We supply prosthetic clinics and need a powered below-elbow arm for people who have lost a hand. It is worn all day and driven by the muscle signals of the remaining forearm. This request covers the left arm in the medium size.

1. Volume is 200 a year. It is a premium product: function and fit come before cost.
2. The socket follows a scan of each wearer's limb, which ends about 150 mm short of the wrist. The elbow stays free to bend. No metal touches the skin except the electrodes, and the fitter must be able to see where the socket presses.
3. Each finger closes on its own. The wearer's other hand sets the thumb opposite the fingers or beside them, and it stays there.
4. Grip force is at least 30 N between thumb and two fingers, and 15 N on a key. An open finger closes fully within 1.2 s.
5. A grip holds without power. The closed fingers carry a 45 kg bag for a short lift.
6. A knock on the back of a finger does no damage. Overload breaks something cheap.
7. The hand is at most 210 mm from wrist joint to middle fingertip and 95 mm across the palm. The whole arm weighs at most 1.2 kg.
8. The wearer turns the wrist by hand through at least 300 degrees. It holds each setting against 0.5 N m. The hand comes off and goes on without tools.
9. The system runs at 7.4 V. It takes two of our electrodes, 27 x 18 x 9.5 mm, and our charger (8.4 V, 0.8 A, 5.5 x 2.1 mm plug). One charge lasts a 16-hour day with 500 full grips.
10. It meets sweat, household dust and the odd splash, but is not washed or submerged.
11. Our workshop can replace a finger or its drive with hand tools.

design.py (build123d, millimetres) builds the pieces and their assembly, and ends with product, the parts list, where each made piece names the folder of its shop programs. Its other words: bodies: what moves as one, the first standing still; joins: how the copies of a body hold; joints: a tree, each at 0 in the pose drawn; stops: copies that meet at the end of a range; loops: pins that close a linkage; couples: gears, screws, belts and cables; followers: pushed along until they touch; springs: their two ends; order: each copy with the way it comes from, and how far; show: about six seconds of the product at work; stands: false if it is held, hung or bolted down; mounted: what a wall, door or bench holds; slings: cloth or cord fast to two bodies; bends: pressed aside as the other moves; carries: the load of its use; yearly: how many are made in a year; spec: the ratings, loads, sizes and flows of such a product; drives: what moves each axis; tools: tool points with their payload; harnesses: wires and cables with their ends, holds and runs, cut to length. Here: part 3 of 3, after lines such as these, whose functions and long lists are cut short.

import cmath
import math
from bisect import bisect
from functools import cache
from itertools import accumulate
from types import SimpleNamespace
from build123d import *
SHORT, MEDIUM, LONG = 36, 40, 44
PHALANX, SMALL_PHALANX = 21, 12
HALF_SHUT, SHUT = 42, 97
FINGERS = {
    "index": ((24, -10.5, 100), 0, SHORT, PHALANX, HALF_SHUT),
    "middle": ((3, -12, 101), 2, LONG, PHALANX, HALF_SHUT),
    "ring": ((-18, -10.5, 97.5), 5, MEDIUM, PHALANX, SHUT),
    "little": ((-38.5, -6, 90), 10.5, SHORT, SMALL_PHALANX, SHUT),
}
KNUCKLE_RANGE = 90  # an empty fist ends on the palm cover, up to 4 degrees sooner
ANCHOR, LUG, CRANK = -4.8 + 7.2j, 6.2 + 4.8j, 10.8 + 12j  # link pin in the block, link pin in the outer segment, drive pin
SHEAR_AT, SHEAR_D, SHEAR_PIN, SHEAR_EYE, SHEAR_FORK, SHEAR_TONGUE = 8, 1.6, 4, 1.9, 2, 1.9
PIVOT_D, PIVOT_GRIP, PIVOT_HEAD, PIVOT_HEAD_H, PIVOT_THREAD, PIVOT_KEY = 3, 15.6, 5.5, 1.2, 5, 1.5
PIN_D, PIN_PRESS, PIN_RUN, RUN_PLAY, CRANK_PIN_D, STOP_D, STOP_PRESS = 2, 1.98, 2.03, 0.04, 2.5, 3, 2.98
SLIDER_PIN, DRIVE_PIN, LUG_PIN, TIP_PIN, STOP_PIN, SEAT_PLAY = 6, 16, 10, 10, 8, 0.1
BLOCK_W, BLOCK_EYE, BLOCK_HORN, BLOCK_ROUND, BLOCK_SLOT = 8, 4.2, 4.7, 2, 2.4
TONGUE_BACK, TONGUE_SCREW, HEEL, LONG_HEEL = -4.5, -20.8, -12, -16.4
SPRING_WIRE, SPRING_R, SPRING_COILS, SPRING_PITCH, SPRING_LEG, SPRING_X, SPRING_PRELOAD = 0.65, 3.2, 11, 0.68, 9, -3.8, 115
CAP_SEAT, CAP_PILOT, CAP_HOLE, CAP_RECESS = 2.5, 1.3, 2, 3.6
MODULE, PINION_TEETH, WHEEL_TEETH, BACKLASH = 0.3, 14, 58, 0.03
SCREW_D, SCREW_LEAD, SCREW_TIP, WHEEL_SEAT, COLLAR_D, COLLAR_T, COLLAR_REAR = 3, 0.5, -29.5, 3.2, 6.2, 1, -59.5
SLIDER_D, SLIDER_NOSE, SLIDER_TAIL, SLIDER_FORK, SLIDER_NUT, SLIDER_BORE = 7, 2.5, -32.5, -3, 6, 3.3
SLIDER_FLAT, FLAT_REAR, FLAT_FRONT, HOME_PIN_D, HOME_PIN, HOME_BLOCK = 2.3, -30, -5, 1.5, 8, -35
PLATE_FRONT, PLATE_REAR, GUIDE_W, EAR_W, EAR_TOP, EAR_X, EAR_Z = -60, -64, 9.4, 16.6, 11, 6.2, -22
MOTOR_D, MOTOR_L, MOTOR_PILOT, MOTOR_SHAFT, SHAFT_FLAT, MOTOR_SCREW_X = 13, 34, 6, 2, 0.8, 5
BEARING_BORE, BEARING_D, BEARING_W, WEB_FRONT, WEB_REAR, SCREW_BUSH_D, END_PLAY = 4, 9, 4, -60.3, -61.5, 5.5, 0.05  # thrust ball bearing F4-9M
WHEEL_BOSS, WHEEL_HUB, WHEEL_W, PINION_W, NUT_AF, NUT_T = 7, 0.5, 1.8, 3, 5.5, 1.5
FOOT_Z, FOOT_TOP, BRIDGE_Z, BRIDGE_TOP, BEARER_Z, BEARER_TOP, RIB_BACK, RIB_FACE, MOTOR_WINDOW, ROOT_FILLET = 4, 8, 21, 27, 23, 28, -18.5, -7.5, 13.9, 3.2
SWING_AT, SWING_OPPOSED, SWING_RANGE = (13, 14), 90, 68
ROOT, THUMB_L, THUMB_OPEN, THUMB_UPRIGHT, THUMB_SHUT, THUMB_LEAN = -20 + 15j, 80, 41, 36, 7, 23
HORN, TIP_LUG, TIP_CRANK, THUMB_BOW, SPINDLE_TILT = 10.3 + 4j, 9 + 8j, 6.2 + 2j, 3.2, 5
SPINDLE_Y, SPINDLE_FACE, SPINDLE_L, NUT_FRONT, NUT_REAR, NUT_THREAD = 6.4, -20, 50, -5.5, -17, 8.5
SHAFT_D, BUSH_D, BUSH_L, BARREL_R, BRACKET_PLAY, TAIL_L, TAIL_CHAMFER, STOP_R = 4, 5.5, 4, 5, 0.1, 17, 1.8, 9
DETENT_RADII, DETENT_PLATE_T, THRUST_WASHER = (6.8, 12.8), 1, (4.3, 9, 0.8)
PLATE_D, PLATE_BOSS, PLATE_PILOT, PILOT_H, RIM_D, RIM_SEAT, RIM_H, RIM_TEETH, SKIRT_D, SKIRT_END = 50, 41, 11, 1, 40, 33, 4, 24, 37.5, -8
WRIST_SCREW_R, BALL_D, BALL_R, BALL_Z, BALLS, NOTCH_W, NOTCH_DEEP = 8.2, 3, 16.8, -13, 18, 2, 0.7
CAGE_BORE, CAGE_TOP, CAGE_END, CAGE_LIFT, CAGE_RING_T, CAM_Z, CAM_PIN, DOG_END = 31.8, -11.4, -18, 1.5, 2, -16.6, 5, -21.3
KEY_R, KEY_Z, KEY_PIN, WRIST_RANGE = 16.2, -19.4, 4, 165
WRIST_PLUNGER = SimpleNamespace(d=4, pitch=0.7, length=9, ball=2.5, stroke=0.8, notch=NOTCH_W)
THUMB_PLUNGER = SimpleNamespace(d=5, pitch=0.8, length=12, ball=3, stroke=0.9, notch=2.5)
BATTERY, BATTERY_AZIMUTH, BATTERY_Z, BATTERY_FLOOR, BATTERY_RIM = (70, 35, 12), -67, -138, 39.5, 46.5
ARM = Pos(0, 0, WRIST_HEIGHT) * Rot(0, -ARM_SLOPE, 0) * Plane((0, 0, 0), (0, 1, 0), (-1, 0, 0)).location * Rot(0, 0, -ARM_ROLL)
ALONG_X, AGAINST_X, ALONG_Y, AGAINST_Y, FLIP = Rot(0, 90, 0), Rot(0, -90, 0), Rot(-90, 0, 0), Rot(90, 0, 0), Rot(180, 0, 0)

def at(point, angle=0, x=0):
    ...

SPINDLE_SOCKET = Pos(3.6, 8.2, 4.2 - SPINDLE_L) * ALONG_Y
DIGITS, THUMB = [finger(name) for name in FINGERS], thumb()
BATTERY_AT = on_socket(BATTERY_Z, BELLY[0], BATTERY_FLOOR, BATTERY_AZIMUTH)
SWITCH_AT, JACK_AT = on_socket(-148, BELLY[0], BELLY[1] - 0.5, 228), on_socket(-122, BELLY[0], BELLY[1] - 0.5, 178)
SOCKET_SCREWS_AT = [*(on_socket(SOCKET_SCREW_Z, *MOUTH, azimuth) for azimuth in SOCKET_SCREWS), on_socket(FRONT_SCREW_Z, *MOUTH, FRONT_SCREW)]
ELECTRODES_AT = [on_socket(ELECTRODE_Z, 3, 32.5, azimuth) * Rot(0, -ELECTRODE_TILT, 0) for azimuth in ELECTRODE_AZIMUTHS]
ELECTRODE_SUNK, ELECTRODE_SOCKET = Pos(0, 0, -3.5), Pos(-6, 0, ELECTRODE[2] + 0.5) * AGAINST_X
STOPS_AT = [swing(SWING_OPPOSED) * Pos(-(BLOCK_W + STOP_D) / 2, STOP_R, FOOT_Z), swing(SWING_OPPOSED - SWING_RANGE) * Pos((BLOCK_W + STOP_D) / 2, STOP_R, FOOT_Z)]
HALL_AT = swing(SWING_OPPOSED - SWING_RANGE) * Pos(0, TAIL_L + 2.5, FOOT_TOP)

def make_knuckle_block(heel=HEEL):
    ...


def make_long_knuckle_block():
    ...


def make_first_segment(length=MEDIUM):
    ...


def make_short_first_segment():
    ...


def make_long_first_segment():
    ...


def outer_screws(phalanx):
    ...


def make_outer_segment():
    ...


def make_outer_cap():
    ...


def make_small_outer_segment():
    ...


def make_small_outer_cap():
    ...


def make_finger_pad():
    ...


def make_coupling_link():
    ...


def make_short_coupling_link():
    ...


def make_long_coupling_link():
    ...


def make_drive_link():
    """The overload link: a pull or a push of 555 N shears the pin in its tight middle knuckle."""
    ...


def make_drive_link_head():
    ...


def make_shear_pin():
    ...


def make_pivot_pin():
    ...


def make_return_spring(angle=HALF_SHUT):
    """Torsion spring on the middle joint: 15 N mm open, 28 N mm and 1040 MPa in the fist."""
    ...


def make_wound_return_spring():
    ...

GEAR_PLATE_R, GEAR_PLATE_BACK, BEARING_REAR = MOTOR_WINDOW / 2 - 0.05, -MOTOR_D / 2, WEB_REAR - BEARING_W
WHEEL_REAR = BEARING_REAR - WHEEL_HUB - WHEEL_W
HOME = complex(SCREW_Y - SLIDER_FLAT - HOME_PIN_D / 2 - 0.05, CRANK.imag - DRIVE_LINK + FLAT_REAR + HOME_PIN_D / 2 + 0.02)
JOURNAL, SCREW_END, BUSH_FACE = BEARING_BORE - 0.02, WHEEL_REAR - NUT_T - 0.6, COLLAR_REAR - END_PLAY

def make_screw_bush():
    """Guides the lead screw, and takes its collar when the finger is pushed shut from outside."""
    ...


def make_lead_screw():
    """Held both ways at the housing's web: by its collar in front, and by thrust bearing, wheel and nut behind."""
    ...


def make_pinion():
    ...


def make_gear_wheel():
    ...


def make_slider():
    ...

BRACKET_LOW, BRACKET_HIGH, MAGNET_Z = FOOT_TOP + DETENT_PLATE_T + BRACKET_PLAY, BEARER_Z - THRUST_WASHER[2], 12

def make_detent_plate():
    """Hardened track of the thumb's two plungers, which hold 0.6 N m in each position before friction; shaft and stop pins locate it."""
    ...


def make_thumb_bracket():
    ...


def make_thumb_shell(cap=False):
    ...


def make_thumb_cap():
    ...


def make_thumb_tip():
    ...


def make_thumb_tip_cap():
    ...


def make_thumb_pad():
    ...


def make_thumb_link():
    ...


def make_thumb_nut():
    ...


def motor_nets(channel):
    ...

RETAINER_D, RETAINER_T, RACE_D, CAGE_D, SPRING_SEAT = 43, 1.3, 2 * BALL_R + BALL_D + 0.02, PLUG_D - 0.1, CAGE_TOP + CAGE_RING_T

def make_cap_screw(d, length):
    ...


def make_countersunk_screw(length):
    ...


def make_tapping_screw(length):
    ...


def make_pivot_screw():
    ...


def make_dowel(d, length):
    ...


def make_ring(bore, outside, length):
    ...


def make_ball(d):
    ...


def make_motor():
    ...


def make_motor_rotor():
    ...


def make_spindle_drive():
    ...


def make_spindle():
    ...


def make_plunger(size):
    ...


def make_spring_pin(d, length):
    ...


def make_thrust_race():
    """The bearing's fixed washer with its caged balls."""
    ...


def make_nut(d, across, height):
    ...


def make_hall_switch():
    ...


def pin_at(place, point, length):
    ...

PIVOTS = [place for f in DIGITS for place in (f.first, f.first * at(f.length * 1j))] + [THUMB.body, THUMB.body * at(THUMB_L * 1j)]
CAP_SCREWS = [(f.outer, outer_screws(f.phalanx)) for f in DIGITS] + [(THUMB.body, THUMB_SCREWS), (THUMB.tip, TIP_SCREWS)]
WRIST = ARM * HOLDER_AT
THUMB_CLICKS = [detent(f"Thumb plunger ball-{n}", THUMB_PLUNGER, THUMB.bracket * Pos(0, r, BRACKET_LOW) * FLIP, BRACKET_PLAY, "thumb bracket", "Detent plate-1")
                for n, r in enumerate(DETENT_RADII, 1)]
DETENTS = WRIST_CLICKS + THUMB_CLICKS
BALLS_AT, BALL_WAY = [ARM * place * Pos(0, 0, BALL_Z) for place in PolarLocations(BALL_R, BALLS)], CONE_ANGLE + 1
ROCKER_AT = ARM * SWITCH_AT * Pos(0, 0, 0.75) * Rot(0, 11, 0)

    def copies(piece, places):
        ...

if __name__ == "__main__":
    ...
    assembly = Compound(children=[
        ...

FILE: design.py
        *copies(make_motor(), [f.base * Pos(0, 0, PLATE_FRONT) for f in DIGITS]),  # Finger motor
        *copies(make_motor_rotor(), [f.base * Pos(0, 0, PLATE_FRONT) for f in DIGITS]),  # Finger rotor
        *copies(make_screw_bush(), [f.screw for f in DIGITS]),  # Screw bush
        *copies(make_cap_screw(1.6, 6), [f.base * Pos(x, 0, PLATE_REAR) * FLIP for f in DIGITS for x in (-MOTOR_SCREW_X, MOTOR_SCREW_X)]),  # Motor screw
        *copies(make_pinion(), [f.base * Pos(0, 0, WHEEL_REAR - (PINION_W - WHEEL_W) / 2) for f in DIGITS]),  # Pinion
        *copies(make_gear_wheel(), [f.screw * Pos(0, 0, WHEEL_REAR) * Rot(0, 0, 180 / WHEEL_TEETH) for f in DIGITS]),  # Gear wheel
        *copies(make_thrust_race(), [f.screw * Pos(0, 0, WEB_REAR) for f in DIGITS]),  # Bearing outer ring
        *copies(make_ring(BEARING_BORE, BEARING_D - 0.2, 1.2), [f.screw * Pos(0, 0, BEARING_REAR) for f in DIGITS]),  # Bearing inner ring
        *copies(make_nut(SCREW_D, NUT_AF, NUT_T), [f.screw * Pos(0, 0, WHEEL_REAR - NUT_T) for f in DIGITS]),  # Wheel nut
        *copies(make_spring_pin(HOME_PIN_D, HOME_PIN), [pin_at(f.base, HOME, HOME_PIN) * Rot(0, 0, 180) for f in DIGITS]),  # Home pin
        *copies(make_lead_screw(), [f.screw for f in DIGITS]),  # Lead screw
        *copies(make_slider(), [f.slider for f in DIGITS]),  # Slider
        *copies(make_dowel(PIN_D, SLIDER_PIN), [pin_at(f.slider, 0, SLIDER_PIN) for f in DIGITS]),  # Slider pin
        *copies(make_drive_link(), [f.drive for f in DIGITS]),  # Drive link
        *copies(make_drive_link_head(), [f.drive for f in DIGITS]),  # Drive link head
        *copies(make_shear_pin(), [pin_at(f.drive, SHEAR_AT * 1j, SHEAR_PIN) for f in DIGITS]),  # Shear pin
        *copies(make_dowel(PIN_D, DRIVE_PIN), [pin_at(f.first, CRANK, DRIVE_PIN) for f in DIGITS]),  # Drive pin
        *copies(make_knuckle_block(), [f.base for f in DIGITS if f.length == SHORT]),  # Knuckle block
        *copies(make_long_knuckle_block(), [f.base for f in DIGITS if f.length > SHORT]),  # Long knuckle block
        *copies(make_countersunk_screw(8), [f.base * Pos(0, TONGUE_BACK, TONGUE_SCREW) * AGAINST_Y for f in DIGITS]),  # Knuckle screw
        *copies(make_dowel(PIN_D, BLOCK_W), [pin_at(f.link, 0, BLOCK_W) for f in (*DIGITS, THUMB)]),  # Anchor pin
        *copies(make_short_first_segment(), [f.first for f in DIGITS if f.length == SHORT]),  # Short first segment
        *copies(make_first_segment(), [f.first for f in DIGITS if f.length == MEDIUM]),  # First segment
        *copies(make_long_first_segment(), [f.first for f in DIGITS if f.length == LONG]),  # Long first segment
        *copies(make_short_coupling_link(), [f.link for f in DIGITS if f.length == SHORT]),  # Short coupling link
        *copies(make_coupling_link(), [f.link for f in DIGITS if f.length == MEDIUM]),  # Coupling link
        *copies(make_long_coupling_link(), [f.link for f in DIGITS if f.length == LONG]),  # Long coupling link
        *copies(make_outer_segment(), [f.outer for f in DIGITS if f.phalanx == PHALANX]),  # Outer segment
        *copies(make_outer_cap(), [f.outer for f in DIGITS if f.phalanx == PHALANX]),  # Outer cap
        DIGITS[3].outer * make_small_outer_segment(),  # Small outer segment-1
        DIGITS[3].outer * make_small_outer_cap(),  # Small outer cap-1
        *copies(make_finger_pad(), [f.outer * Pos(0, 0, f.phalanx) for f in DIGITS]),  # Finger pad
        *copies(make_dowel(PIN_D, LUG_PIN), [pin_at(f.outer, LUG, LUG_PIN) for f in DIGITS]),  # Lug pin
        *copies(make_return_spring(), [f.first * Pos(SPRING_X, 0, f.length) for f in DIGITS if f.middle == HALF_SHUT]),  # Return spring
        *copies(make_wound_return_spring(), [f.first * Pos(SPRING_X, 0, f.length) for f in DIGITS if f.middle == SHUT]),  # Wound return spring
        *copies(make_pivot_pin(), [place * Pos(-PIVOT_GRIP / 2, 0) * AGAINST_X for place in PIVOTS]),  # Pivot pin
        *copies(make_pivot_screw(), [place * Pos(PIVOT_GRIP / 2, 0) * ALONG_X for place in PIVOTS]),  # Pivot screw
        *copies(make_tapping_screw(6), [place * at(spot, x=CAP_SEAT) * ALONG_X for place, spots in CAP_SCREWS for spot in spots]),  # Cap screw
        THUMB.bracket * make_thumb_bracket(),  # Thumb bracket-1
        THUMB.bracket * Pos(0, 0, FOOT_Z) * make_dowel(SHAFT_D, BEARER_TOP - FOOT_Z),  # Thumb shaft-1
        THUMB.bracket * Pos(0, 0, BRACKET_HIGH) * make_ring(*THRUST_WASHER),  # Thrust washer-1
        *copies(make_plunger(THUMB_PLUNGER), [click.nose for click in THUMB_CLICKS]),  # Thumb plunger
        *copies(make_ball(THUMB_PLUNGER.ball), [click.ball for click in THUMB_CLICKS]),  # Thumb plunger ball
        ARM * Pos(0, 0, FOOT_TOP) * make_detent_plate(),  # Detent plate-1
        *copies(make_ring(SHAFT_D + RUN_PLAY, BUSH_D, BUSH_L), [THUMB.bracket * Pos(0, 0, z) for z in (BRACKET_LOW, BRACKET_HIGH - BUSH_L)]),  # Bush
        *copies(make_dowel(STOP_D, STOP_PIN), [ARM * place for place in STOPS_AT]),  # Stop pin
        THUMB.bracket * Pos(0, TAIL_L, MAGNET_Z) * AGAINST_Y * make_dowel(3, 1),  # Magnet-1
        ARM * HALL_AT * make_hall_switch(),  # Hall switch-1
        THUMB.body * make_thumb_shell(),  # Thumb shell-1
        THUMB.body * make_thumb_cap(),  # Thumb cap-1
        THUMB.spindle * Pos(0, 0, SPINDLE_FACE) * make_spindle_drive(),  # Thumb motor-1
        THUMB.spindle * Pos(0, 0, SPINDLE_FACE) * make_spindle(),  # Thumb spindle-1
        THUMB.nut * make_thumb_nut(),  # Thumb nut-1
        THUMB.link * make_thumb_link(),  # Thumb link-1
        pin_at(THUMB.tip, TIP_CRANK, TIP_PIN) * make_dowel(CRANK_PIN_D, TIP_PIN),  # Crank pin-1
        pin_at(THUMB.tip, TIP_LUG, TIP_PIN) * make_dowel(PIN_D, TIP_PIN),  # Thumb link pin-1
        THUMB.tip * make_thumb_tip(),  # Thumb tip-1
        THUMB.tip * make_thumb_tip_cap(),  # Thumb tip cap-1
        THUMB.tip * make_thumb_pad(),  # Thumb pad-1
    ])


# ---- The product --------------------------------------------------------------------------------------------------

def spot(place, x=0, y=0, z=0):
    return [round(v, 4) for v in (place * Pos(x, y, z)).position]


def way(place, x, y, z):
    return [round(v, 6) for v in ((place * Pos(x, y, z)).position - place.position).normalized()]


def named(piece, *numbers):
    return [f"{piece}-{n}" for n in numbers]


def made(material, finish, *names, **more):
    return {name: {"folder": name.lower().replace(" ", "_"), "material": material, "finish": finish, **more} for name in names}


def bought(name, finish, material, grams, **more):
    return {"bought": name, "finish": finish, "material": material, "grams": grams, **more}


def thread(male, d, pitch, z0, z1, x=0):
    return {"male": male, "d": d, "pitch": pitch, "from": [x, 0, z0], "to": [x, 0, z1]}


def hinge(name, on, moves, place, axis=(-1, 0, 0), **more):
    return {"name": name, "type": "hinge", "on": on, "moves": moves, "at": spot(place), "axis": way(place, *axis), **more}


def slide(name, on, moves, place, axis=(0, 0, 1), **more):
    return {**hinge(name, on, moves, place, axis, **more), "type": "slide"}


def pinned(a, b, place, **more):
    return {"between": [a, b], "at": spot(place), "axis": way(place, 1, 0, 0), **more}


def moves(*legs):
    return [[round(length * v, 3) for v in way(place, *side)] for place, side, length in legs]


def put(copies, place=None, side=None, travel=25, **more):
    step = {"put": [copies] if isinstance(copies, str) else copies, **more}
    return {**step, "from": way(place, *side), "travel": travel} if side else step


UP, DOWN, RADIAL, ULNAR, PALMAR, DORSAL = (0, 0, 1), (0, 0, -1), (1, 0, 0), (-1, 0, 0), (0, 1, 0), (0, -1, 0)
FINGER_MOTOR = "coreless dc motor 13 x 31 with magnetic encoder, 7.4 V 3 W, 13000 rpm, 5.4 mNm/A, 2.8 ohm"
THUMB_MOTOR = "spindle drive 13 mm: coreless dc motor 7.4 V 3 W, 5.4 mNm/A, encoder, planetary gearbox 16:1, thrust bearings, lead screw M3"
PLUNGER = "sprung ball detent screw M4 x 9, heavy spring, 12 to 22 N, with locking patch"
LARGE_PLUNGER = "sprung ball detent screw M5 x 12, heavy spring, 19 to 30 N, with locking patch"
THRUST_BEARING = "grooved thrust ball bearing F4-9M, 4 x 9 x 4, 940 N dynamic, 640 N static"
ROCKER = "miniature on-off rocker switch, 1-pole, 6 A at 12 V"

pieces = {
    **made("resin", "clear", "Forearm shell", "Inner socket"),
    **made("PA12", "#17181b gloss paint", "Back shell", "Short first segment", "First segment", "Long first segment", "Outer segment", "Outer cap", "Small outer segment",
           "Small outer cap", "Thumb shell", "Thumb cap", "Thumb tip", "Thumb tip cap"),
    **made("PA12", "black plastic", "Palm shell"),
    **made("rubber EPDM", "#303235 rubber", "Palm cover", "Thumb gaiter", "Finger pad", "Thumb pad", "Button", "Electrode mount"),
    **made("fabric", "#26282b fabric", "Strap"),
    **made("aluminium 7075-T6", "aluminium", "Chassis", "Knuckle block", "Long knuckle block", "Actuator housing", "Thumb bracket", "Wrist plate"),
    **made("stainless steel 420", "stainless steel", "Wrist plug", "Coupling", "Detent plate", "Pivot pin"),
    **made("aluminium 5052-H32", "aluminium", "Shear pin"),
    **made("stainless steel 304", "stainless steel", "Lead screw", threads=[thread(True, SCREW_D, SCREW_LEAD, *ends) for ends in ((SCREW_TIP, COLLAR_REAR + COLLAR_T + SCREW_LEAD), (SCREW_END, WHEEL_REAR))]),
    **made("stainless steel 303", "stainless steel", "Lock sleeve", "Pinion"),
    **made("stainless spring steel 301", "stainless steel", "Short coupling link", "Coupling link", "Long coupling link", "Thumb link"),
    **made("phosphor bronze", "nickel", "Slider", threads=[thread(False, SCREW_D, SCREW_LEAD, SLIDER_TAIL, SLIDER_TAIL + SLIDER_NUT)]),
    **made("phosphor bronze", "bronze", "Thumb nut", threads=[thread(False, SCREW_D, SCREW_LEAD, NUT_REAR, NUT_REAR + NUT_THREAD)]),
    **made("phosphor bronze", "bronze", "Screw bush"),

    **made("brass C360", "brass", "Drive link", "Drive link head", "Gear wheel", "Toothed rim", "Cage ring"),
    **made("stainless spring steel 301", "stainless steel", "Return spring", "Wound return spring", flexible=True),
    **made("PA6", "#dcc3a0 plastic", "Wrist band"),
    **made("acetal (POM)", "white plastic", "Plug holder"),
    **made("FR4", "green", "Controller board"),
    **made("FR4", "blue", "Distribution board"),
    **{name: {"bought": standard, "finish": "stainless steel"} for name, standard in {
        "Socket screw": "ISO7380 M4x6", "Mount screw": "TAPPING 1.7x5", "Cap screw": "TAPPING 1.7x6", "Back screw": "TAPPING 1.7x16", "Holder screw": "ISO10642 M2.5x10",
        "Knuckle screw": "ISO10642 M2.5x8", "Set screw": "ISO4026 M3x8", "Distribution screw": "ISO4762 M2x6", "Wrist screw": "ISO4762 M3x10",
        "Controller screw": "ISO4762 M2x5", "Palm screw": "ISO4762 M2x8", "Actuator screw": "ISO4762 M2x12", "Motor screw": "ISO4762 M1.6x6", "Wheel nut": "ISO4035 M3",
        "Thumb shaft": "ISO2338 4x24", "Lock ball": "BALL 3", "Magnet": "MAGNET 3x1", "Charging socket": "JACK 5.5x2.1"}.items()},
    **{name: bought(f"hardened dowel pin {d} m6 x {length}, steel, ISO 8734", "ground steel", "hardened steel, 60 HRC", round(0.0061 * d * d * length, 2)) for name, (d, length) in {
        "Slider pin": (PIN_D, SLIDER_PIN), "Drive pin": (PIN_D, DRIVE_PIN), "Anchor pin": (PIN_D, BLOCK_W), "Lug pin": (PIN_D, LUG_PIN), "Crank pin": (CRANK_PIN_D, TIP_PIN),
        "Thumb link pin": (PIN_D, TIP_PIN), "Stop pin": (STOP_D, STOP_PIN), "Key pin": (PIN_D, KEY_PIN)}.items()},
    **{name: bought(f"slotted spring pin ISO 8752 {d} x {length}, heavy duty", "oiled spring steel", "spring steel", 0.07, flexible=True)
       for name, d, length in (("Home pin", HOME_PIN_D, HOME_PIN), ("Cam pin", PIN_D, CAM_PIN))},
    "Bearing outer ring": bought(THRUST_BEARING, "ground steel", "bearing steel", 0.65),
    "Bearing inner ring": bought(THRUST_BEARING, "ground steel", "bearing steel", 0.4),
    "Wave spring": bought("crest-to-crest wave spring, bore 35, shaft 27, free height 8.4, 15.8 N/mm, 70 N at 3.9", "stainless steel", "stainless spring steel", 2.6),
    "Thrust washer": bought("ptfe washer M4, 4.3 x 9 x 0.8", "white plastic", "ptfe", 0.085),
    "Insert": {"bought": "INSERT M4x4"},
    "Pivot screw": bought("low-head socket screw M2 x 4, A2, with locking patch", "stainless steel", "stainless steel", 0.3, threads=[thread(True, 2, 0.4, 0, -4)]),
    "Panel nut": bought("panel nut M8 x 1", "nickel", "brass", 0.9, threads=[thread(False, 8, 1, 0, 2)]),
    "Finger motor": bought(FINGER_MOTOR, "nickel", "steel", 21, threads=[thread(False, 1.6, 0.35, 0, 4, x) for x in (-MOTOR_SCREW_X, MOTOR_SCREW_X)]),
    "Finger rotor": bought(FINGER_MOTOR, "steel", "steel", 0.7),
    "Thumb motor": bought(THUMB_MOTOR, "nickel", "steel", 34),
    "Thumb spindle": bought(THUMB_MOTOR, "steel", "steel", 1, threads=[thread(True, SCREW_D, SCREW_LEAD, 0.5, 9)]),
    "Ball plunger": bought(PLUNGER, "blackened steel", "mild steel", 0.67, threads=[thread(True, WRIST_PLUNGER.d, WRIST_PLUNGER.pitch, -WRIST_PLUNGER.length, 0)]),
    "Plunger ball": bought(PLUNGER, "hardened steel", "hardened steel", 0.064),
    "Thumb plunger": bought(LARGE_PLUNGER, "blackened steel", "mild steel", 1.4, threads=[thread(True, THUMB_PLUNGER.d, THUMB_PLUNGER.pitch, -THUMB_PLUNGER.length, 0)]),
    "Thumb plunger ball": bought(LARGE_PLUNGER, "hardened steel", "hardened steel", 0.11),
    "Bush": bought("wrapped composite bush 4 x 5.5 x 4", "bronze", "steel", 0.3),
    "Retaining ring": bought("spiral retaining ring for a 41 mm bore", "stainless steel", "spring steel", 2.8, flexible=True),
    "Coaxial bush": bought("coaxial bush for a prosthetic wrist, 4 sliding contacts, 3 A, with leads", "black plastic", "acetal", 2),
    "Coaxial plug": bought("coaxial plug for a prosthetic wrist, 4 slip rings, 3 A, with leads", "brass", "acetal", 5),
    "Hall switch": bought("Hall switch, potted, 3.3 V, with leads", "black plastic", "epoxy", 0.4),
    "Battery": bought("lithium polymer pack 2S, 7.4 V 1300 mAh, 70 x 35 x 12, with protection, balancer, thermistor and leads", "#77797c plastic", "plastic", 62),
    "Electrode": bought("myoelectric electrode 27 x 18 x 9.5, three pads, amplifier 90 to 450 Hz, 7.4 V", "grey plastic", "ABS", 5),
    "Switch": bought(ROCKER, "black plastic", "pa66", 1.4),
    "Rocker": bought(ROCKER, "black plastic", "pa66", 0.5),
}

bodies = {
    "socket": ["Forearm shell-1"],
    "rocker": ["Rocker-1"],
    "lock sleeve": ["Lock sleeve-1", "Cage ring-1"],
    **{f"lock ball {n}": [f"Lock ball-{n}"] for n in range(1, BALLS + 1)},
    **{f"detent ball {n}": [click.copy] for n, click in enumerate(DETENTS, 1)},
    "hand": ["Chassis-1", "Wrist plug-1", "Toothed rim-1", "Wrist plate-1", "Coaxial bush-1", "Controller board-1", "Back shell-1", "Button-1", "Palm shell-1", "Palm cover-1",
             "Thumb gaiter-1", "Thumb shaft-1", "Hall switch-1", "Detent plate-1", "Thrust washer-1", "Wave spring-1", *named("Cam pin", 1, 2), *named("Wrist screw", 1, 2, 3, 4),
             *named("Controller screw", 1, 2), *named("Back screw", 1, 2, 3), *named("Palm screw", 1, 2), *named("Stop pin", 1, 2)],
    "thumb bracket": ["Thumb bracket-1", "Bush-1", "Bush-2", *named("Thumb plunger", 1, 2), "Magnet-1", "Anchor pin-5"],
    "thumb body": ["Thumb shell-1", "Thumb cap-1", "Thumb motor-1", *named("Cap screw", 13, 14), *named("Pivot pin", 9, 10), *named("Pivot screw", 9, 10)],
    "thumb tip": ["Thumb tip-1", "Thumb tip cap-1", "Thumb pad-1", "Crank pin-1", "Thumb link pin-1", *named("Cap screw", 15, 16)],
    "thumb link": ["Thumb link-1"],
    "thumb nut": ["Thumb nut-1"],
    "thumb spindle": ["Thumb spindle-1"],
}

joins = [
    ["Strap-1", "Forearm shell-1", "glue"],  # its ends grip two glued patches of hook tape and peel off to free the battery
    ["Wrist band-1", "Forearm shell-1", "glue"], ["Switch-1", "Forearm shell-1", "snap"],
    ["Coaxial bush-1", "Chassis-1", "glue"], ["Hall switch-1", "Chassis-1", "glue"], ["Thumb shaft-1", "Chassis-1", "press"], ["Button-1", "Back shell-1", "glue"],
    ["Magnet-1", "Thumb bracket-1", "glue"], ["Anchor pin-5", "Thumb bracket-1", "press"], ["Thumb pad-1", "Thumb tip-1", "glue"],
    ["Thumb gaiter-1", "Palm cover-1", "glue"], ["Palm cover-1", "Palm shell-1", "glue"], ["Key pin-1", "Coupling-1", "press"], ["Toothed rim-1", "Wrist plate-1", "press"],
    *[[f"Insert-{n}", "Inner socket-1", "glue"] for n, _ in enumerate(SOCKET_SCREWS_AT, 1)],
    *[join for n in (1, 2) for join in ([f"Electrode-{n}", f"Electrode mount-{n}", "glue"], [f"Cam pin-{n}", "Wrist plug-1", "press"],
                                        [f"Stop pin-{n}", "Chassis-1", "press"], [f"Bush-{n}", "Thumb bracket-1", "press"])],
]

joints = [
    hinge("wrist", "socket", "hand", ARM, UP, holds_by=["Plunger ball-1", "Wrist plug-1"], range=[-WRIST_RANGE, WRIST_RANGE]),
    slide("wrist lock", "hand", "lock sleeve", ARM * Pos(0, 0, CAM_Z), range=[0, CAGE_LIFT]),  # as the hand is pushed in; to release, the cage also turns 5 degrees on its cams
    *[slide(f"lock ball {n}", "hand", f"lock ball {n}", place * Rot(0, -BALL_WAY, 0), range=[0, round(CAGE_LIFT / math.cos(math.radians(BALL_WAY)), 2)]) for n, place in enumerate(BALLS_AT, 1)],
    hinge("power switch", "socket", "rocker", ROCKER_AT, DORSAL, range=[0, 22]),
    *[slide(f"detent {n}", click.body, f"detent ball {n}", click.nose, DOWN, range=click.range) for n, click in enumerate(DETENTS, 1)],
    hinge("thumb swing", "hand", "thumb bracket", THUMB.bracket * Pos(0, 0, ROOT.imag), UP, range=[-SWING_RANGE, 0], holds_by=["Thumb plunger ball-2", "Detent plate-1"]),
    hinge("thumb", "thumb bracket", "thumb body", THUMB.body, range=[THUMB_LEAN - THUMB_OPEN, THUMB_LEAN - THUMB_SHUT]),
    hinge("thumb tip", "thumb body", "thumb tip", THUMB.tip),
    hinge("thumb link", "thumb bracket", "thumb link", THUMB.link),
    slide("thumb nut", "thumb body", "thumb nut", THUMB.nut),
    hinge("thumb spindle", "thumb body", "thumb spindle", THUMB.spindle * Pos(0, 0, SPINDLE_FACE), UP),
]
loops = [pinned("thumb link", "thumb tip", THUMB.tip * at(TIP_LUG)), pinned("thumb nut", "thumb tip", THUMB.tip * at(TIP_CRANK), type="slot", along=way(THUMB.nut, *PALMAR))]
couples = [{"follows": "thumb spindle", "drive": "thumb nut", "ratio": -360 / SCREW_LEAD, "between": ["Thumb spindle-1", "Thumb nut-1"]}]
# Thumb: 4.9 mNm at the 0.9 A limit x 16 x 0.8 on an M3 screw of 30% efficiency pushes 237 N on a lever of 6.4 mm: 19 N in the key grip.
drives = [{"joint": "thumb", "by": ["Thumb motor-1", "Thumb spindle-1"], "rated": 1.1, "peak": 1.5, "speed": 45}]
finger_steps, actuator_steps, cap_screws = [], [], iter(range(1, 13))

for n, f in enumerate(DIGITS, 1):
    name, size, small = f.name, {SHORT: "Short ", MEDIUM: "", LONG: "Long "}[f.length], f.phalanx == SMALL_PHALANX
    nth = lambda key: sum(getattr(g, key) == getattr(f, key) for g in DIGITS[:n])
    first, link = (f"{size}{piece}-{nth('length')}".capitalize() for piece in ("first segment", "coupling link"))
    outer, cap = (f"{'Small ' * small}outer {piece}-{nth('phalanx')}".capitalize() for piece in ("segment", "cap"))
    spring = f"{'Wound ' * (f.middle == SHUT)}return spring-{nth('middle')}".capitalize()
    knuckle = ("Knuckle block-1", "Long knuckle block-1", "Long knuckle block-2", "Knuckle block-2")[n - 1]
    screws, pair = named("Cap screw", *[next(cap_screws) for _ in outer_screws(f.phalanx)]), (2 * n - 1, 2 * n)
    housing, motor, rotor, bush, pinion, wheel, nut, outer_ring, inner_ring, lead_screw, home_pin = (f"{piece}-{n}" for piece in (
        "Actuator housing", "Finger motor", "Finger rotor", "Screw bush", "Pinion", "Gear wheel", "Wheel nut", "Bearing outer ring", "Bearing inner ring", "Lead screw", "Home pin"))
    slider, slider_pin, drive_link, link_head, shear_pin, drive_pin, knuckle_screw, anchor_pin, pad, lug_pin = (f"{piece}-{n}" for piece in (
        "Slider", "Slider pin", "Drive link", "Drive link head", "Shear pin", "Drive pin", "Knuckle screw", "Anchor pin", "Finger pad", "Lug pin"))
    bodies["hand"] += [housing, motor, bush, outer_ring, home_pin, knuckle, knuckle_screw, anchor_pin, *named("Actuator screw", *pair), *named("Motor screw", *pair)]
    bodies |= {f"{name} first segment": [first, spring, *named("Pivot pin", *pair), *named("Pivot screw", *pair)], f"{name} outer segment": [outer, cap, pad, lug_pin, *screws],
               f"{name} link": [link], f"{name} slider": [slider, slider_pin], f"{name} drive link": [drive_link, link_head, shear_pin, drive_pin],
               f"{name} screw": [lead_screw, wheel, nut, inner_ring], f"{name} rotor": [rotor, pinion]}
    joins += [[a, b, "press"] for a, b in ((wheel, lead_screw), (bush, housing), (home_pin, housing), (slider_pin, slider), (shear_pin, drive_link), (shear_pin, link_head),
                                           (drive_pin, link_head), (anchor_pin, knuckle))] + [[pad, outer, "glue"], [pinion, rotor, "glue"], [nut, lead_screw, "glue"]]  # the nut with thread locker
    joints += [hinge(name, "hand", f"{name} first segment", f.base, range=[round(-f.knuckle, 1), round(KNUCKLE_RANGE - f.knuckle, 1)]),
               hinge(f"{name} middle joint", f"{name} first segment", f"{name} outer segment", f.outer),
               hinge(f"{name} link", "hand", f"{name} link", f.link),
               slide(f"{name} slider", "hand", f"{name} slider", f.slider),
               hinge(f"{name} drive link", f"{name} slider", f"{name} drive link", f.drive),
               hinge(f"{name} screw", "hand", f"{name} screw", f.screw * Pos(0, 0, PLATE_REAR), UP),
               hinge(f"{name} rotor", "hand", f"{name} rotor", f.base * Pos(0, 0, PLATE_FRONT), UP)]
    # The spring keeps the drive pin at the end of its slot; a push on the finger's back folds it along the slot
    loops += [pinned(f"{name} link", f"{name} outer segment", f.outer * at(LUG)), pinned(f"{name} drive link", f"{name} first segment", f.first * at(CRANK))]
    couples += [{"follows": f"{name} screw", "drive": f"{name} slider", "ratio": -360 / SCREW_LEAD, "between": [lead_screw, slider]},
                {"follows": f"{name} rotor", "drive": f"{name} screw", "ratio": -WHEEL_TEETH / PINION_TEETH, "between": [pinion, wheel]}]
    drives.append({"joint": name, "by": [motor, rotor], "rated": 0.7, "peak": 1.7, "speed": 82})
    f.spring = {"copy": spring, "from": [f"{name} first segment", spot(f.first, SPRING_X, -SPRING_R, f.length - SPRING_LEG)],
                "to": [f"{name} outer segment", spot(f.outer, SPRING_X + SPRING_PITCH * (SPRING_COILS + f.middle / 360), -SPRING_R, SPRING_LEG)]}
    turn = 6 if name == "ring" else 0  # little, middle, ring, index: the middle finger's wheel can't pass the ring finger's
    actuator_steps[turn:turn] = [
        {"group": f"{name} actuator", "steps": [
            put(housing), put(bush, f.base, UP, 48), put(lead_screw, f.base, UP, 55), put([outer_ring, inner_ring], f.base, DOWN), put(wheel, f.base, DOWN), put(nut, f.base, DOWN),
            put([motor, rotor], f.base, UP, 55), put(named("Motor screw", *pair), f.base, DOWN), put(pinion, f.base, DOWN)]},
        put(f"@{name} actuator", path=moves((f.base, DOWN, 1.6), (f.base, PALMAR, 45))), put(named("Actuator screw", *pair), f.base, DORSAL),
        {"group": f"{name} slider", "steps": [put(drive_link), put(link_head, f.drive, UP), put(shear_pin, f.base, RADIAL), put(slider, f.base, DOWN), put(slider_pin, f.base, RADIAL)]},
        put(f"@{name} slider", f.base, UP, 60), put(home_pin, f.base, ULNAR, 12)]  # the slider is spun on by hand, while no finger keeps it from turning
    finger_steps += [
        {"group": f"{name} finger", "steps": [
            put(outer), put(lug_pin, f.base, RADIAL), put(link, f.base, RADIAL), put(spring, f.base, RADIAL), put(cap, f.base, RADIAL), put(screws, f.base, RADIAL), put(pad, f.outer, PALMAR),
            put(first, path=moves((f.link, DOWN, 6), (f.link, DORSAL, 1.2), (f.link, DOWN, 50))), put(f"Pivot pin-{pair[1]}", f.base, ULNAR), put(f"Pivot screw-{pair[1]}", f.base, RADIAL),
            put(knuckle, f.first, DOWN), put(f"Pivot pin-{pair[0]}", f.base, ULNAR), put(f"Pivot screw-{pair[0]}", f.base, RADIAL), put(anchor_pin, f.base, RADIAL)]},
        put(f"@{name} finger", f.base, UP, 60), put(knuckle_screw, f.base, DORSAL), put(drive_pin, f.base, ULNAR if n > 1 else RADIAL, 18)]

socket_steps = [
    put("Forearm shell-1"), put(["Switch-1", "Rocker-1"], ARM * SWITCH_AT, UP), put("Charging socket-1", ARM * JACK_AT, UP),
    put("Panel nut-1", path=moves((ARM * JACK_AT, DOWN, 14), (ARM, DOWN, 140))), put("Battery-1", ARM * BATTERY_AT, UP), put("Strap-1", in_place="wound"), put("Wrist band-1", ARM, UP),
    {"group": "coupling", "steps": [
        put("Coupling-1"), put("Key pin-1", ARM, RADIAL), *[put([f"Ball plunger-{n}", f"Plunger ball-{n}"], ARM, DOWN) for n in (1, 2, 3)],
        put("Plug holder-1", ARM, DOWN), put(named("Holder screw", 1, 2), ARM, UP, 30), put("Coaxial plug-1", ARM, DOWN, 70), put("Set screw-1", WRIST, ULNAR),
        put("Distribution board-1", WRIST, RADIAL), put(named("Distribution screw", 1, 2), WRIST, RADIAL)]},
    put("@coupling", ARM, UP, 110), put("Retaining ring-1", ARM, UP),
    {"group": "inner socket", "steps": [
        put("Inner socket-1"), *[put(f"Insert-{n}", ARM * place, UP) for n, place in enumerate(SOCKET_SCREWS_AT, 1)],
        *[put(copy, ARM * place, UP) for n, place in enumerate(ELECTRODES_AT, 1) for copy in (f"Electrode mount-{n}", named("Mount screw", 2 * n - 1, 2 * n), f"Electrode-{n}")]]},
    put("@inner socket", ARM, DOWN, 100), *[put(f"Socket screw-{n}", ARM * place, UP) for n, place in enumerate(SOCKET_SCREWS_AT, 1)],
]
thumb_steps = [
    put("Thumb tip-1"), put(["Crank pin-1", "Thumb link pin-1"], THUMB.tip, RADIAL), put(["Thumb link-1", "Thumb nut-1"], THUMB.tip, RADIAL), put("Thumb tip cap-1", THUMB.tip, RADIAL),
    put(named("Cap screw", 15, 16), THUMB.tip, RADIAL), put("Thumb pad-1", THUMB.tip, PALMAR), put(["Thumb motor-1", "Thumb spindle-1"], THUMB.spindle, DOWN, 70),
    put("Thumb shell-1", THUMB.tip, ULNAR), put("Thumb cap-1", THUMB.tip, RADIAL), put(named("Cap screw", 13, 14), THUMB.tip, RADIAL),
    put("Pivot pin-10", THUMB.tip, ULNAR), put("Pivot screw-10", THUMB.tip, RADIAL),
    {"group": "thumb bracket", "steps": [put("Thumb bracket-1"), put("Bush-1", ARM, DOWN), put("Bush-2", ARM, UP), put("Magnet-1", THUMB.bracket, PALMAR),
                                         *[put([f"Thumb plunger-{n}", f"Thumb plunger ball-{n}"], ARM, UP) for n in (1, 2)]]},
    put("@thumb bracket", ARM, DOWN), put("Anchor pin-5", THUMB.tip, RADIAL), put("Pivot pin-9", THUMB.tip, ULNAR), put("Pivot screw-9", THUMB.tip, RADIAL),
    put("Thrust washer-1", ARM, UP), put("Detent plate-1", ARM, DOWN),
]
order = [
    put("Chassis-1"), put("Hall switch-1", ARM, PALMAR, 30), put("Coaxial bush-1", ARM, DOWN), *actuator_steps,
    put("Controller board-1", ARM, DORSAL), put(named("Controller screw", 1, 2), ARM, DORSAL), put("Palm shell-1", ARM, PALMAR, 35), put(named("Palm screw", 1, 2), ARM, PALMAR),
    *finger_steps, put("Back shell-1", ARM, DORSAL), put(named("Back screw", 1, 2, 3), ARM, PALMAR, 45), put("Button-1", ARM, DORSAL),
    {"group": "thumb", "steps": thumb_steps}, put("@thumb", ARM, PALMAR, 40), put("Thumb shaft-1", ARM, DOWN, 30), put(named("Stop pin", 1, 2), ARM, DOWN),
    put("Palm cover-1", in_place="opened"), put("Thumb gaiter-1", in_place="opened"),  # bonded together first, then stretched over thumb and palm
    {"group": "wrist plug", "steps": [
        put("Wrist plug-1"), put("Cam pin-1", ARM, PALMAR), put("Cam pin-2", ARM, DORSAL), put("Lock sleeve-1", ARM, UP), put(named("Lock ball", *range(1, BALLS + 1)), ARM, UP),
        put("Cage ring-1", ARM, UP), put("Wave spring-1", ARM, UP)]},
    {"group": "wrist plate", "steps": [put("Wrist plate-1"), put("Toothed rim-1", ARM, DOWN)]},
    put("@wrist plate", ARM, DOWN), put("@wrist plug", ARM, DOWN), put(named("Wrist screw", 1, 2, 3, 4), ARM, DOWN, 35),
    {"group": "socket", "steps": socket_steps}, put("@socket", ARM, DOWN, 40),
]


def lead(copy, place, point, out, row, pitch, by="lead"):
    return {"on": copy, "by": by, "at": spot(place, *point), "out": way(place, *out), "row": way(place, *row), "pitch": pitch}


def socket(copy, place, by, **more):
    return {"on": copy, "by": by, "at": spot(place), "out": way(place, *UP), "row": way(place, 0, 1, 0), **more}


def hold(by, copy, place, point, along):
    return {**({"tie": copy} if by == "tie" else {"by": by, "on": copy}), "at": spot(place, *point), "along": way(place, *along)}


def harness(name, after, unit, plug, nets, cores, place, via, holds=None, threaded=False, **cover):
    """A unit's lead, pin for pin to its plug on a board."""
    return {"name": name, "after": after, "holds": holds or {}, "ends": {"unit": unit, "plug": {"board": plug[0], "ref": plug[1], "keyed": "label", "fitted_in_place": threaded}},
            "runs": [{"via": ["unit", *(spot(place, *v) if isinstance(v, tuple) else v for v in via), "plug"], **cover}],
            "wires": [[net, f"unit.{pin}", f"plug.{pin}", *core] for pin, (net, core) in enumerate(zip(nets, cores), 1)]}


# PACK, 7.4 V from the battery's protection circuit, passes the 2 A fuse and the rocker switch, which is the stop for all drives, and becomes VBAT, 2 A.
# CHARGE, 8.4 V 0.8 A from the charger, joins before the switch through a diode, which keeps the socket dead and ends the charge at 4.1 V a cell.
# VBAT feeds the controller through the coaxial wrist, and both electrodes through a 0.1 A resettable fuse as VPAD.
# The electrodes' signals EXT and FLEX are divided to 2.6 V at most and cross the wrist as OPEN and CLOSE. The controller makes +3V3, 0.1 A, for processor, encoders and Hall switch.
# Bridges: U1 index (J1) and middle (J2), U2 ring (J3) and little (J4), U3 thumb (J5); 0.2 A running. One digit after another
# tightens for 0.1 s, chopped at 1.4 A (index and middle finger up to 2.2 A when nearly open, thumb 0.9 A); a resettable fuse in each motor's line, which trips at 1 A (thumb 0.75 A), ends a longer stall.
# Battery, switch and charger have unlike plugs. All forearm leads reach out of the wrist band and are plugged there before the coupling goes in;
# the electrodes' leads also reach out of the shell's mouth, to the inner socket held clear of it.
# Each motor's lead carries its encoder too. The lead screws lock themselves, so there are no brakes.
HAND_BOARD, ARM_BOARD = "Controller board-1", "Distribution board-1"
MOTOR_CORES = [("AWG28 silicone red", 0.4), ("AWG28 silicone black", 0.4), *((f"AWG32 PTFE {colour}", 0.01) for colour in ("orange", "grey", "yellow", "green"))]
POWER_CORES = [("AWG24 silicone red", 2), ("AWG24 silicone black", 2)]
WRIST_CORES = [("AWG26 silicone red", 2), ("AWG26 silicone black", 2), ("AWG28 PTFE blue", 0.01), ("AWG28 PTFE white", 0.01)]
SENSOR_CORES = [(f"AWG28 PTFE {colour}", 0.01) for colour in ("red", "black", "green")]
WRIST_NETS = ["VBAT", "GND", "OPEN", "CLOSE"]
FINGER_WAYS = [[26, (22.5, -18, 78.5), (17.5, -19.6, 79), (14, -20.8, 74)], [26, (6, -19.4, 79.5), (10, -19.6, 78.5), (9.5, -20.6, 73), (4.6, -21.2, 69.5)],
               [24, (-14.5, -17.8, 76), (-9.5, -19.4, 77), (-6, -20.8, 72.5)], [30, (-33, -13.5, 69.5), (-26, -17.5, 73), (-18, -20.4, 71.5)]]

harnesses = [
    *(harness(f"{f.name.capitalize()} motor lead", "Knuckle screw-4", lead(f"Finger motor-{n}", f.base, (0, -5.2, PLATE_FRONT + MOTOR_L), (0, -0.4, 1), RADIAL, 0.9),
              (HAND_BOARD, f"J{n}"), motor_nets(n), MOTOR_CORES, ARM, via) for n, (f, via) in enumerate(zip(DIGITS, FINGER_WAYS), 1)),
    harness("Thumb motor lead", "Controller screw-1", socket("Thumb motor-1", THUMB.spindle * Pos(0, 0, SPINDLE_FACE) * SPINDLE_SOCKET, "JST SH 6", after="Thumb shaft-1"), (HAND_BOARD, "J5"),
            motor_nets(5), MOTOR_CORES, ARM, [39, (10.5, 21, 35), (9, 14, 33), "bearer", 27, (3.5, -3.5, 23.5), (3.5, -6, 18.5)], {"bearer": hold("tie", "Chassis-1", ARM, (7.2, 6, 25.5), (0, -1, -0.2))}),
    harness("Hall switch lead", "Controller screw-1", lead("Hall switch-1", ARM * HALL_AT, (-3, 0, 2.5), (-1, 0.4, 0), UP, 0.9), (HAND_BOARD, "J7"),
            ["+3V3", "GND", "HALL"], SENSOR_CORES, ARM, [26, (-4.5, -2, 10), (0, -7, 10.5)]),
    harness("Hand lead", "Controller screw-1", lead("Coaxial bush-1", ARM, (-1, -1, FOOT_TOP), UP, (-1, 1, 0), 1.3), (HAND_BOARD, "J6"), WRIST_NETS, WRIST_CORES, ARM, [19, (-2, -2, 14), (-4, -6, 16)], threaded=True),
    harness("Wrist lead", "Distribution screw-1", lead("Coaxial plug-1", WRIST, (0, 0, -42), DOWN, PALMAR, 1.3), (ARM_BOARD, "J6"), WRIST_NETS, WRIST_CORES, WRIST,
            [78, (-1, -1, -61), (-2, -11, -68), (6, -17, -67), (16, -11, -65), (18, -3, -64)]),
    harness("Battery lead", "Wrist band-1", lead("Battery-1", ARM * BATTERY_AT, (2 - BATTERY[0] / 2, 0, 0), DOWN, PALMAR, 2), (ARM_BOARD, "J1"), ["PACK", "GND"],
            POWER_CORES, WRIST, [150, (2, 20, -112), (-6, 8, -130), (8, 2, -138), (20, 10, -118), (23, 9, -88)], cover="twisted"),
    harness("Switch lead", "Wrist band-1", lead("Switch-1", ARM * SWITCH_AT, (2.5, 0, -16.5), DOWN, RADIAL, 5, "solder"), (ARM_BOARD, "J2"), ["FUSED", "VBAT"],
            POWER_CORES[:1] * 2, WRIST, [185, (16, -4, -143), (-12, -8, -140), (-22, -6, -122), (0, -4, -110), (24, -8, -102), (24, -6, -84)], cover="twisted"),
    harness("Charging lead", "Wrist band-1", lead("Charging socket-1", ARM * JACK_AT, (0, 0, -13), DOWN, PALMAR, 3, "solder"), (ARM_BOARD, "J3"), ["CHARGE", "GND"],
            [(core, 0.8) for core, _ in WRIST_CORES[:2]], WRIST, [160, (10, -18, -130), (-14, -24, -128), (-22, -20, -106), (-4, -24, -92), (16, -16, -88)], cover="twisted"),
    *(harness(f"{muscle} electrode lead", "Wrist band-1", socket(f"Electrode-{n}", ARM * place * ELECTRODE_SUNK * ELECTRODE_SOCKET, "JST SH 3", keyed="label"), (ARM_BOARD, f"J{n + 3}"),
              ["VPAD", "GND", net], SENSOR_CORES, WRIST, [210, *via], cover="twisted")
      for n, place, muscle, net, via in zip((1, 2), ELECTRODES_AT, ("Extensor", "Flexor"), ("EXT", "FLEX"),
                                            ([(27, 25, -158), (6, 27, -143), (-26, 22, -138), (-30, 16, -114), (-4, 14, -104), (20, 5, -102)],
                                             [(-27, -22, -155), (-34, 4, -144), (-34, -4, -126), (-8, -36, -140), (14, -32, -116), (20, -12, -98)]))),
]

product = {
    "name": "Myoelectric forearm prosthesis with five-motor hand, left, medium",
    "yearly": 200,
    "pieces": pieces, "bodies": bodies, "joins": joins, "joints": joints, "loops": loops, "couples": couples, "drives": drives,
    "stops": [*({"joint": "thumb swing", "at": angle, "between": ["Thumb bracket-1", f"Stop pin-{n}"]} for n, angle in ((1, 0), (2, -SWING_RANGE))),
              *({"joint": "wrist", "at": angle, "between": ["Lock sleeve-1", "Key pin-1"]} for angle in (-WRIST_RANGE, WRIST_RANGE)),
              {"joint": "wrist lock", "at": 0, "between": ["Lock sleeve-1", "Cam pin-1"]}, {"joint": "wrist lock", "at": CAGE_LIFT, "between": ["Cage ring-1", "Wrist plate-1"]},
              *({"joint": f.name, "at": round(-f.knuckle, 1), "between": [f"Slider-{n}", f"Home pin-{n}"]} for n, f in enumerate(DIGITS, 1))],
    "followers": [*({"joint": f"detent {n}", "between": [click.copy, click.track], "toward": -1} for n, click in enumerate(DETENTS, 1)),
                  *({"joint": f"lock ball {n}", "between": [f"Lock ball-{n}", "Lock sleeve-1"], "toward": -1} for n in range(1, BALLS + 1))],
    "springs": [*(f.spring for f in DIGITS), {"copy": "Wave spring-1", "from": ["hand", spot(ARM, z=-RIM_H)], "to": ["lock sleeve", spot(ARM, z=SPRING_SEAT)]}],
    "slings": [["Thumb gaiter-1", "hand", "thumb body"]],  # a rubber bellows, bonded to the palm cover, that the thumb takes along by its cuff; it stops nothing
    "bends": [["Thumb gaiter-1", "Thumb link-1"], ["Thumb gaiter-1", "Thumb bracket-1"], ["Palm cover-1", "Thumb bracket-1"], ["Palm cover-1", "Thumb shell-1"]],
    "harnesses": harnesses,
    "order": order,
    "show": [{"move": {"index": -30, "middle": -30, "ring": -83, "little": -83, "thumb": -17}, "seconds": 1.2},
             {"move": {"wrist": -60}, "seconds": 0.8},
             {"move": {"index": 50, "middle": 50, "ring": -4, "little": -4}, "seconds": 1},
             {"move": {"thumb swing": -SWING_RANGE}, "seconds": 0.6},
             {"move": {"index": 32, "thumb": 11}, "seconds": 0.7},
             {"move": {"index": -30, "middle": -30, "thumb": -13, "wrist": 0}, "seconds": 1},
             {"move": {"thumb swing": 0}, "seconds": 0.5},
             {"move": {"index": 8, "middle": 8, "ring": 0, "little": 0, "thumb": 3}, "seconds": 0.7}],
    "tools": [*({"on": f"Finger pad-{n}", "at": spot(f.outer, 0, 13, f.phalanx + 10), "payload_kg": 1.7} for n, f in enumerate(DIGITS, 1)),
              {"on": "Thumb pad-1", "at": spot(THUMB.tip, 0, 10, 20), "payload_kg": 1.5}],
    "carries": [{"on": [bodies[f"{name} {segment} segment"][0] for name in FINGERS], "newtons": 440, "way": way(ARM, *UP)} for segment in ("first", "outer")],  # 45 kg in the hook grip
    "spec": {"grams": 980, "volts": 7.4},
    "stands": False,
    "mounted": ["Inner socket-1"],  # worn on the limb
}
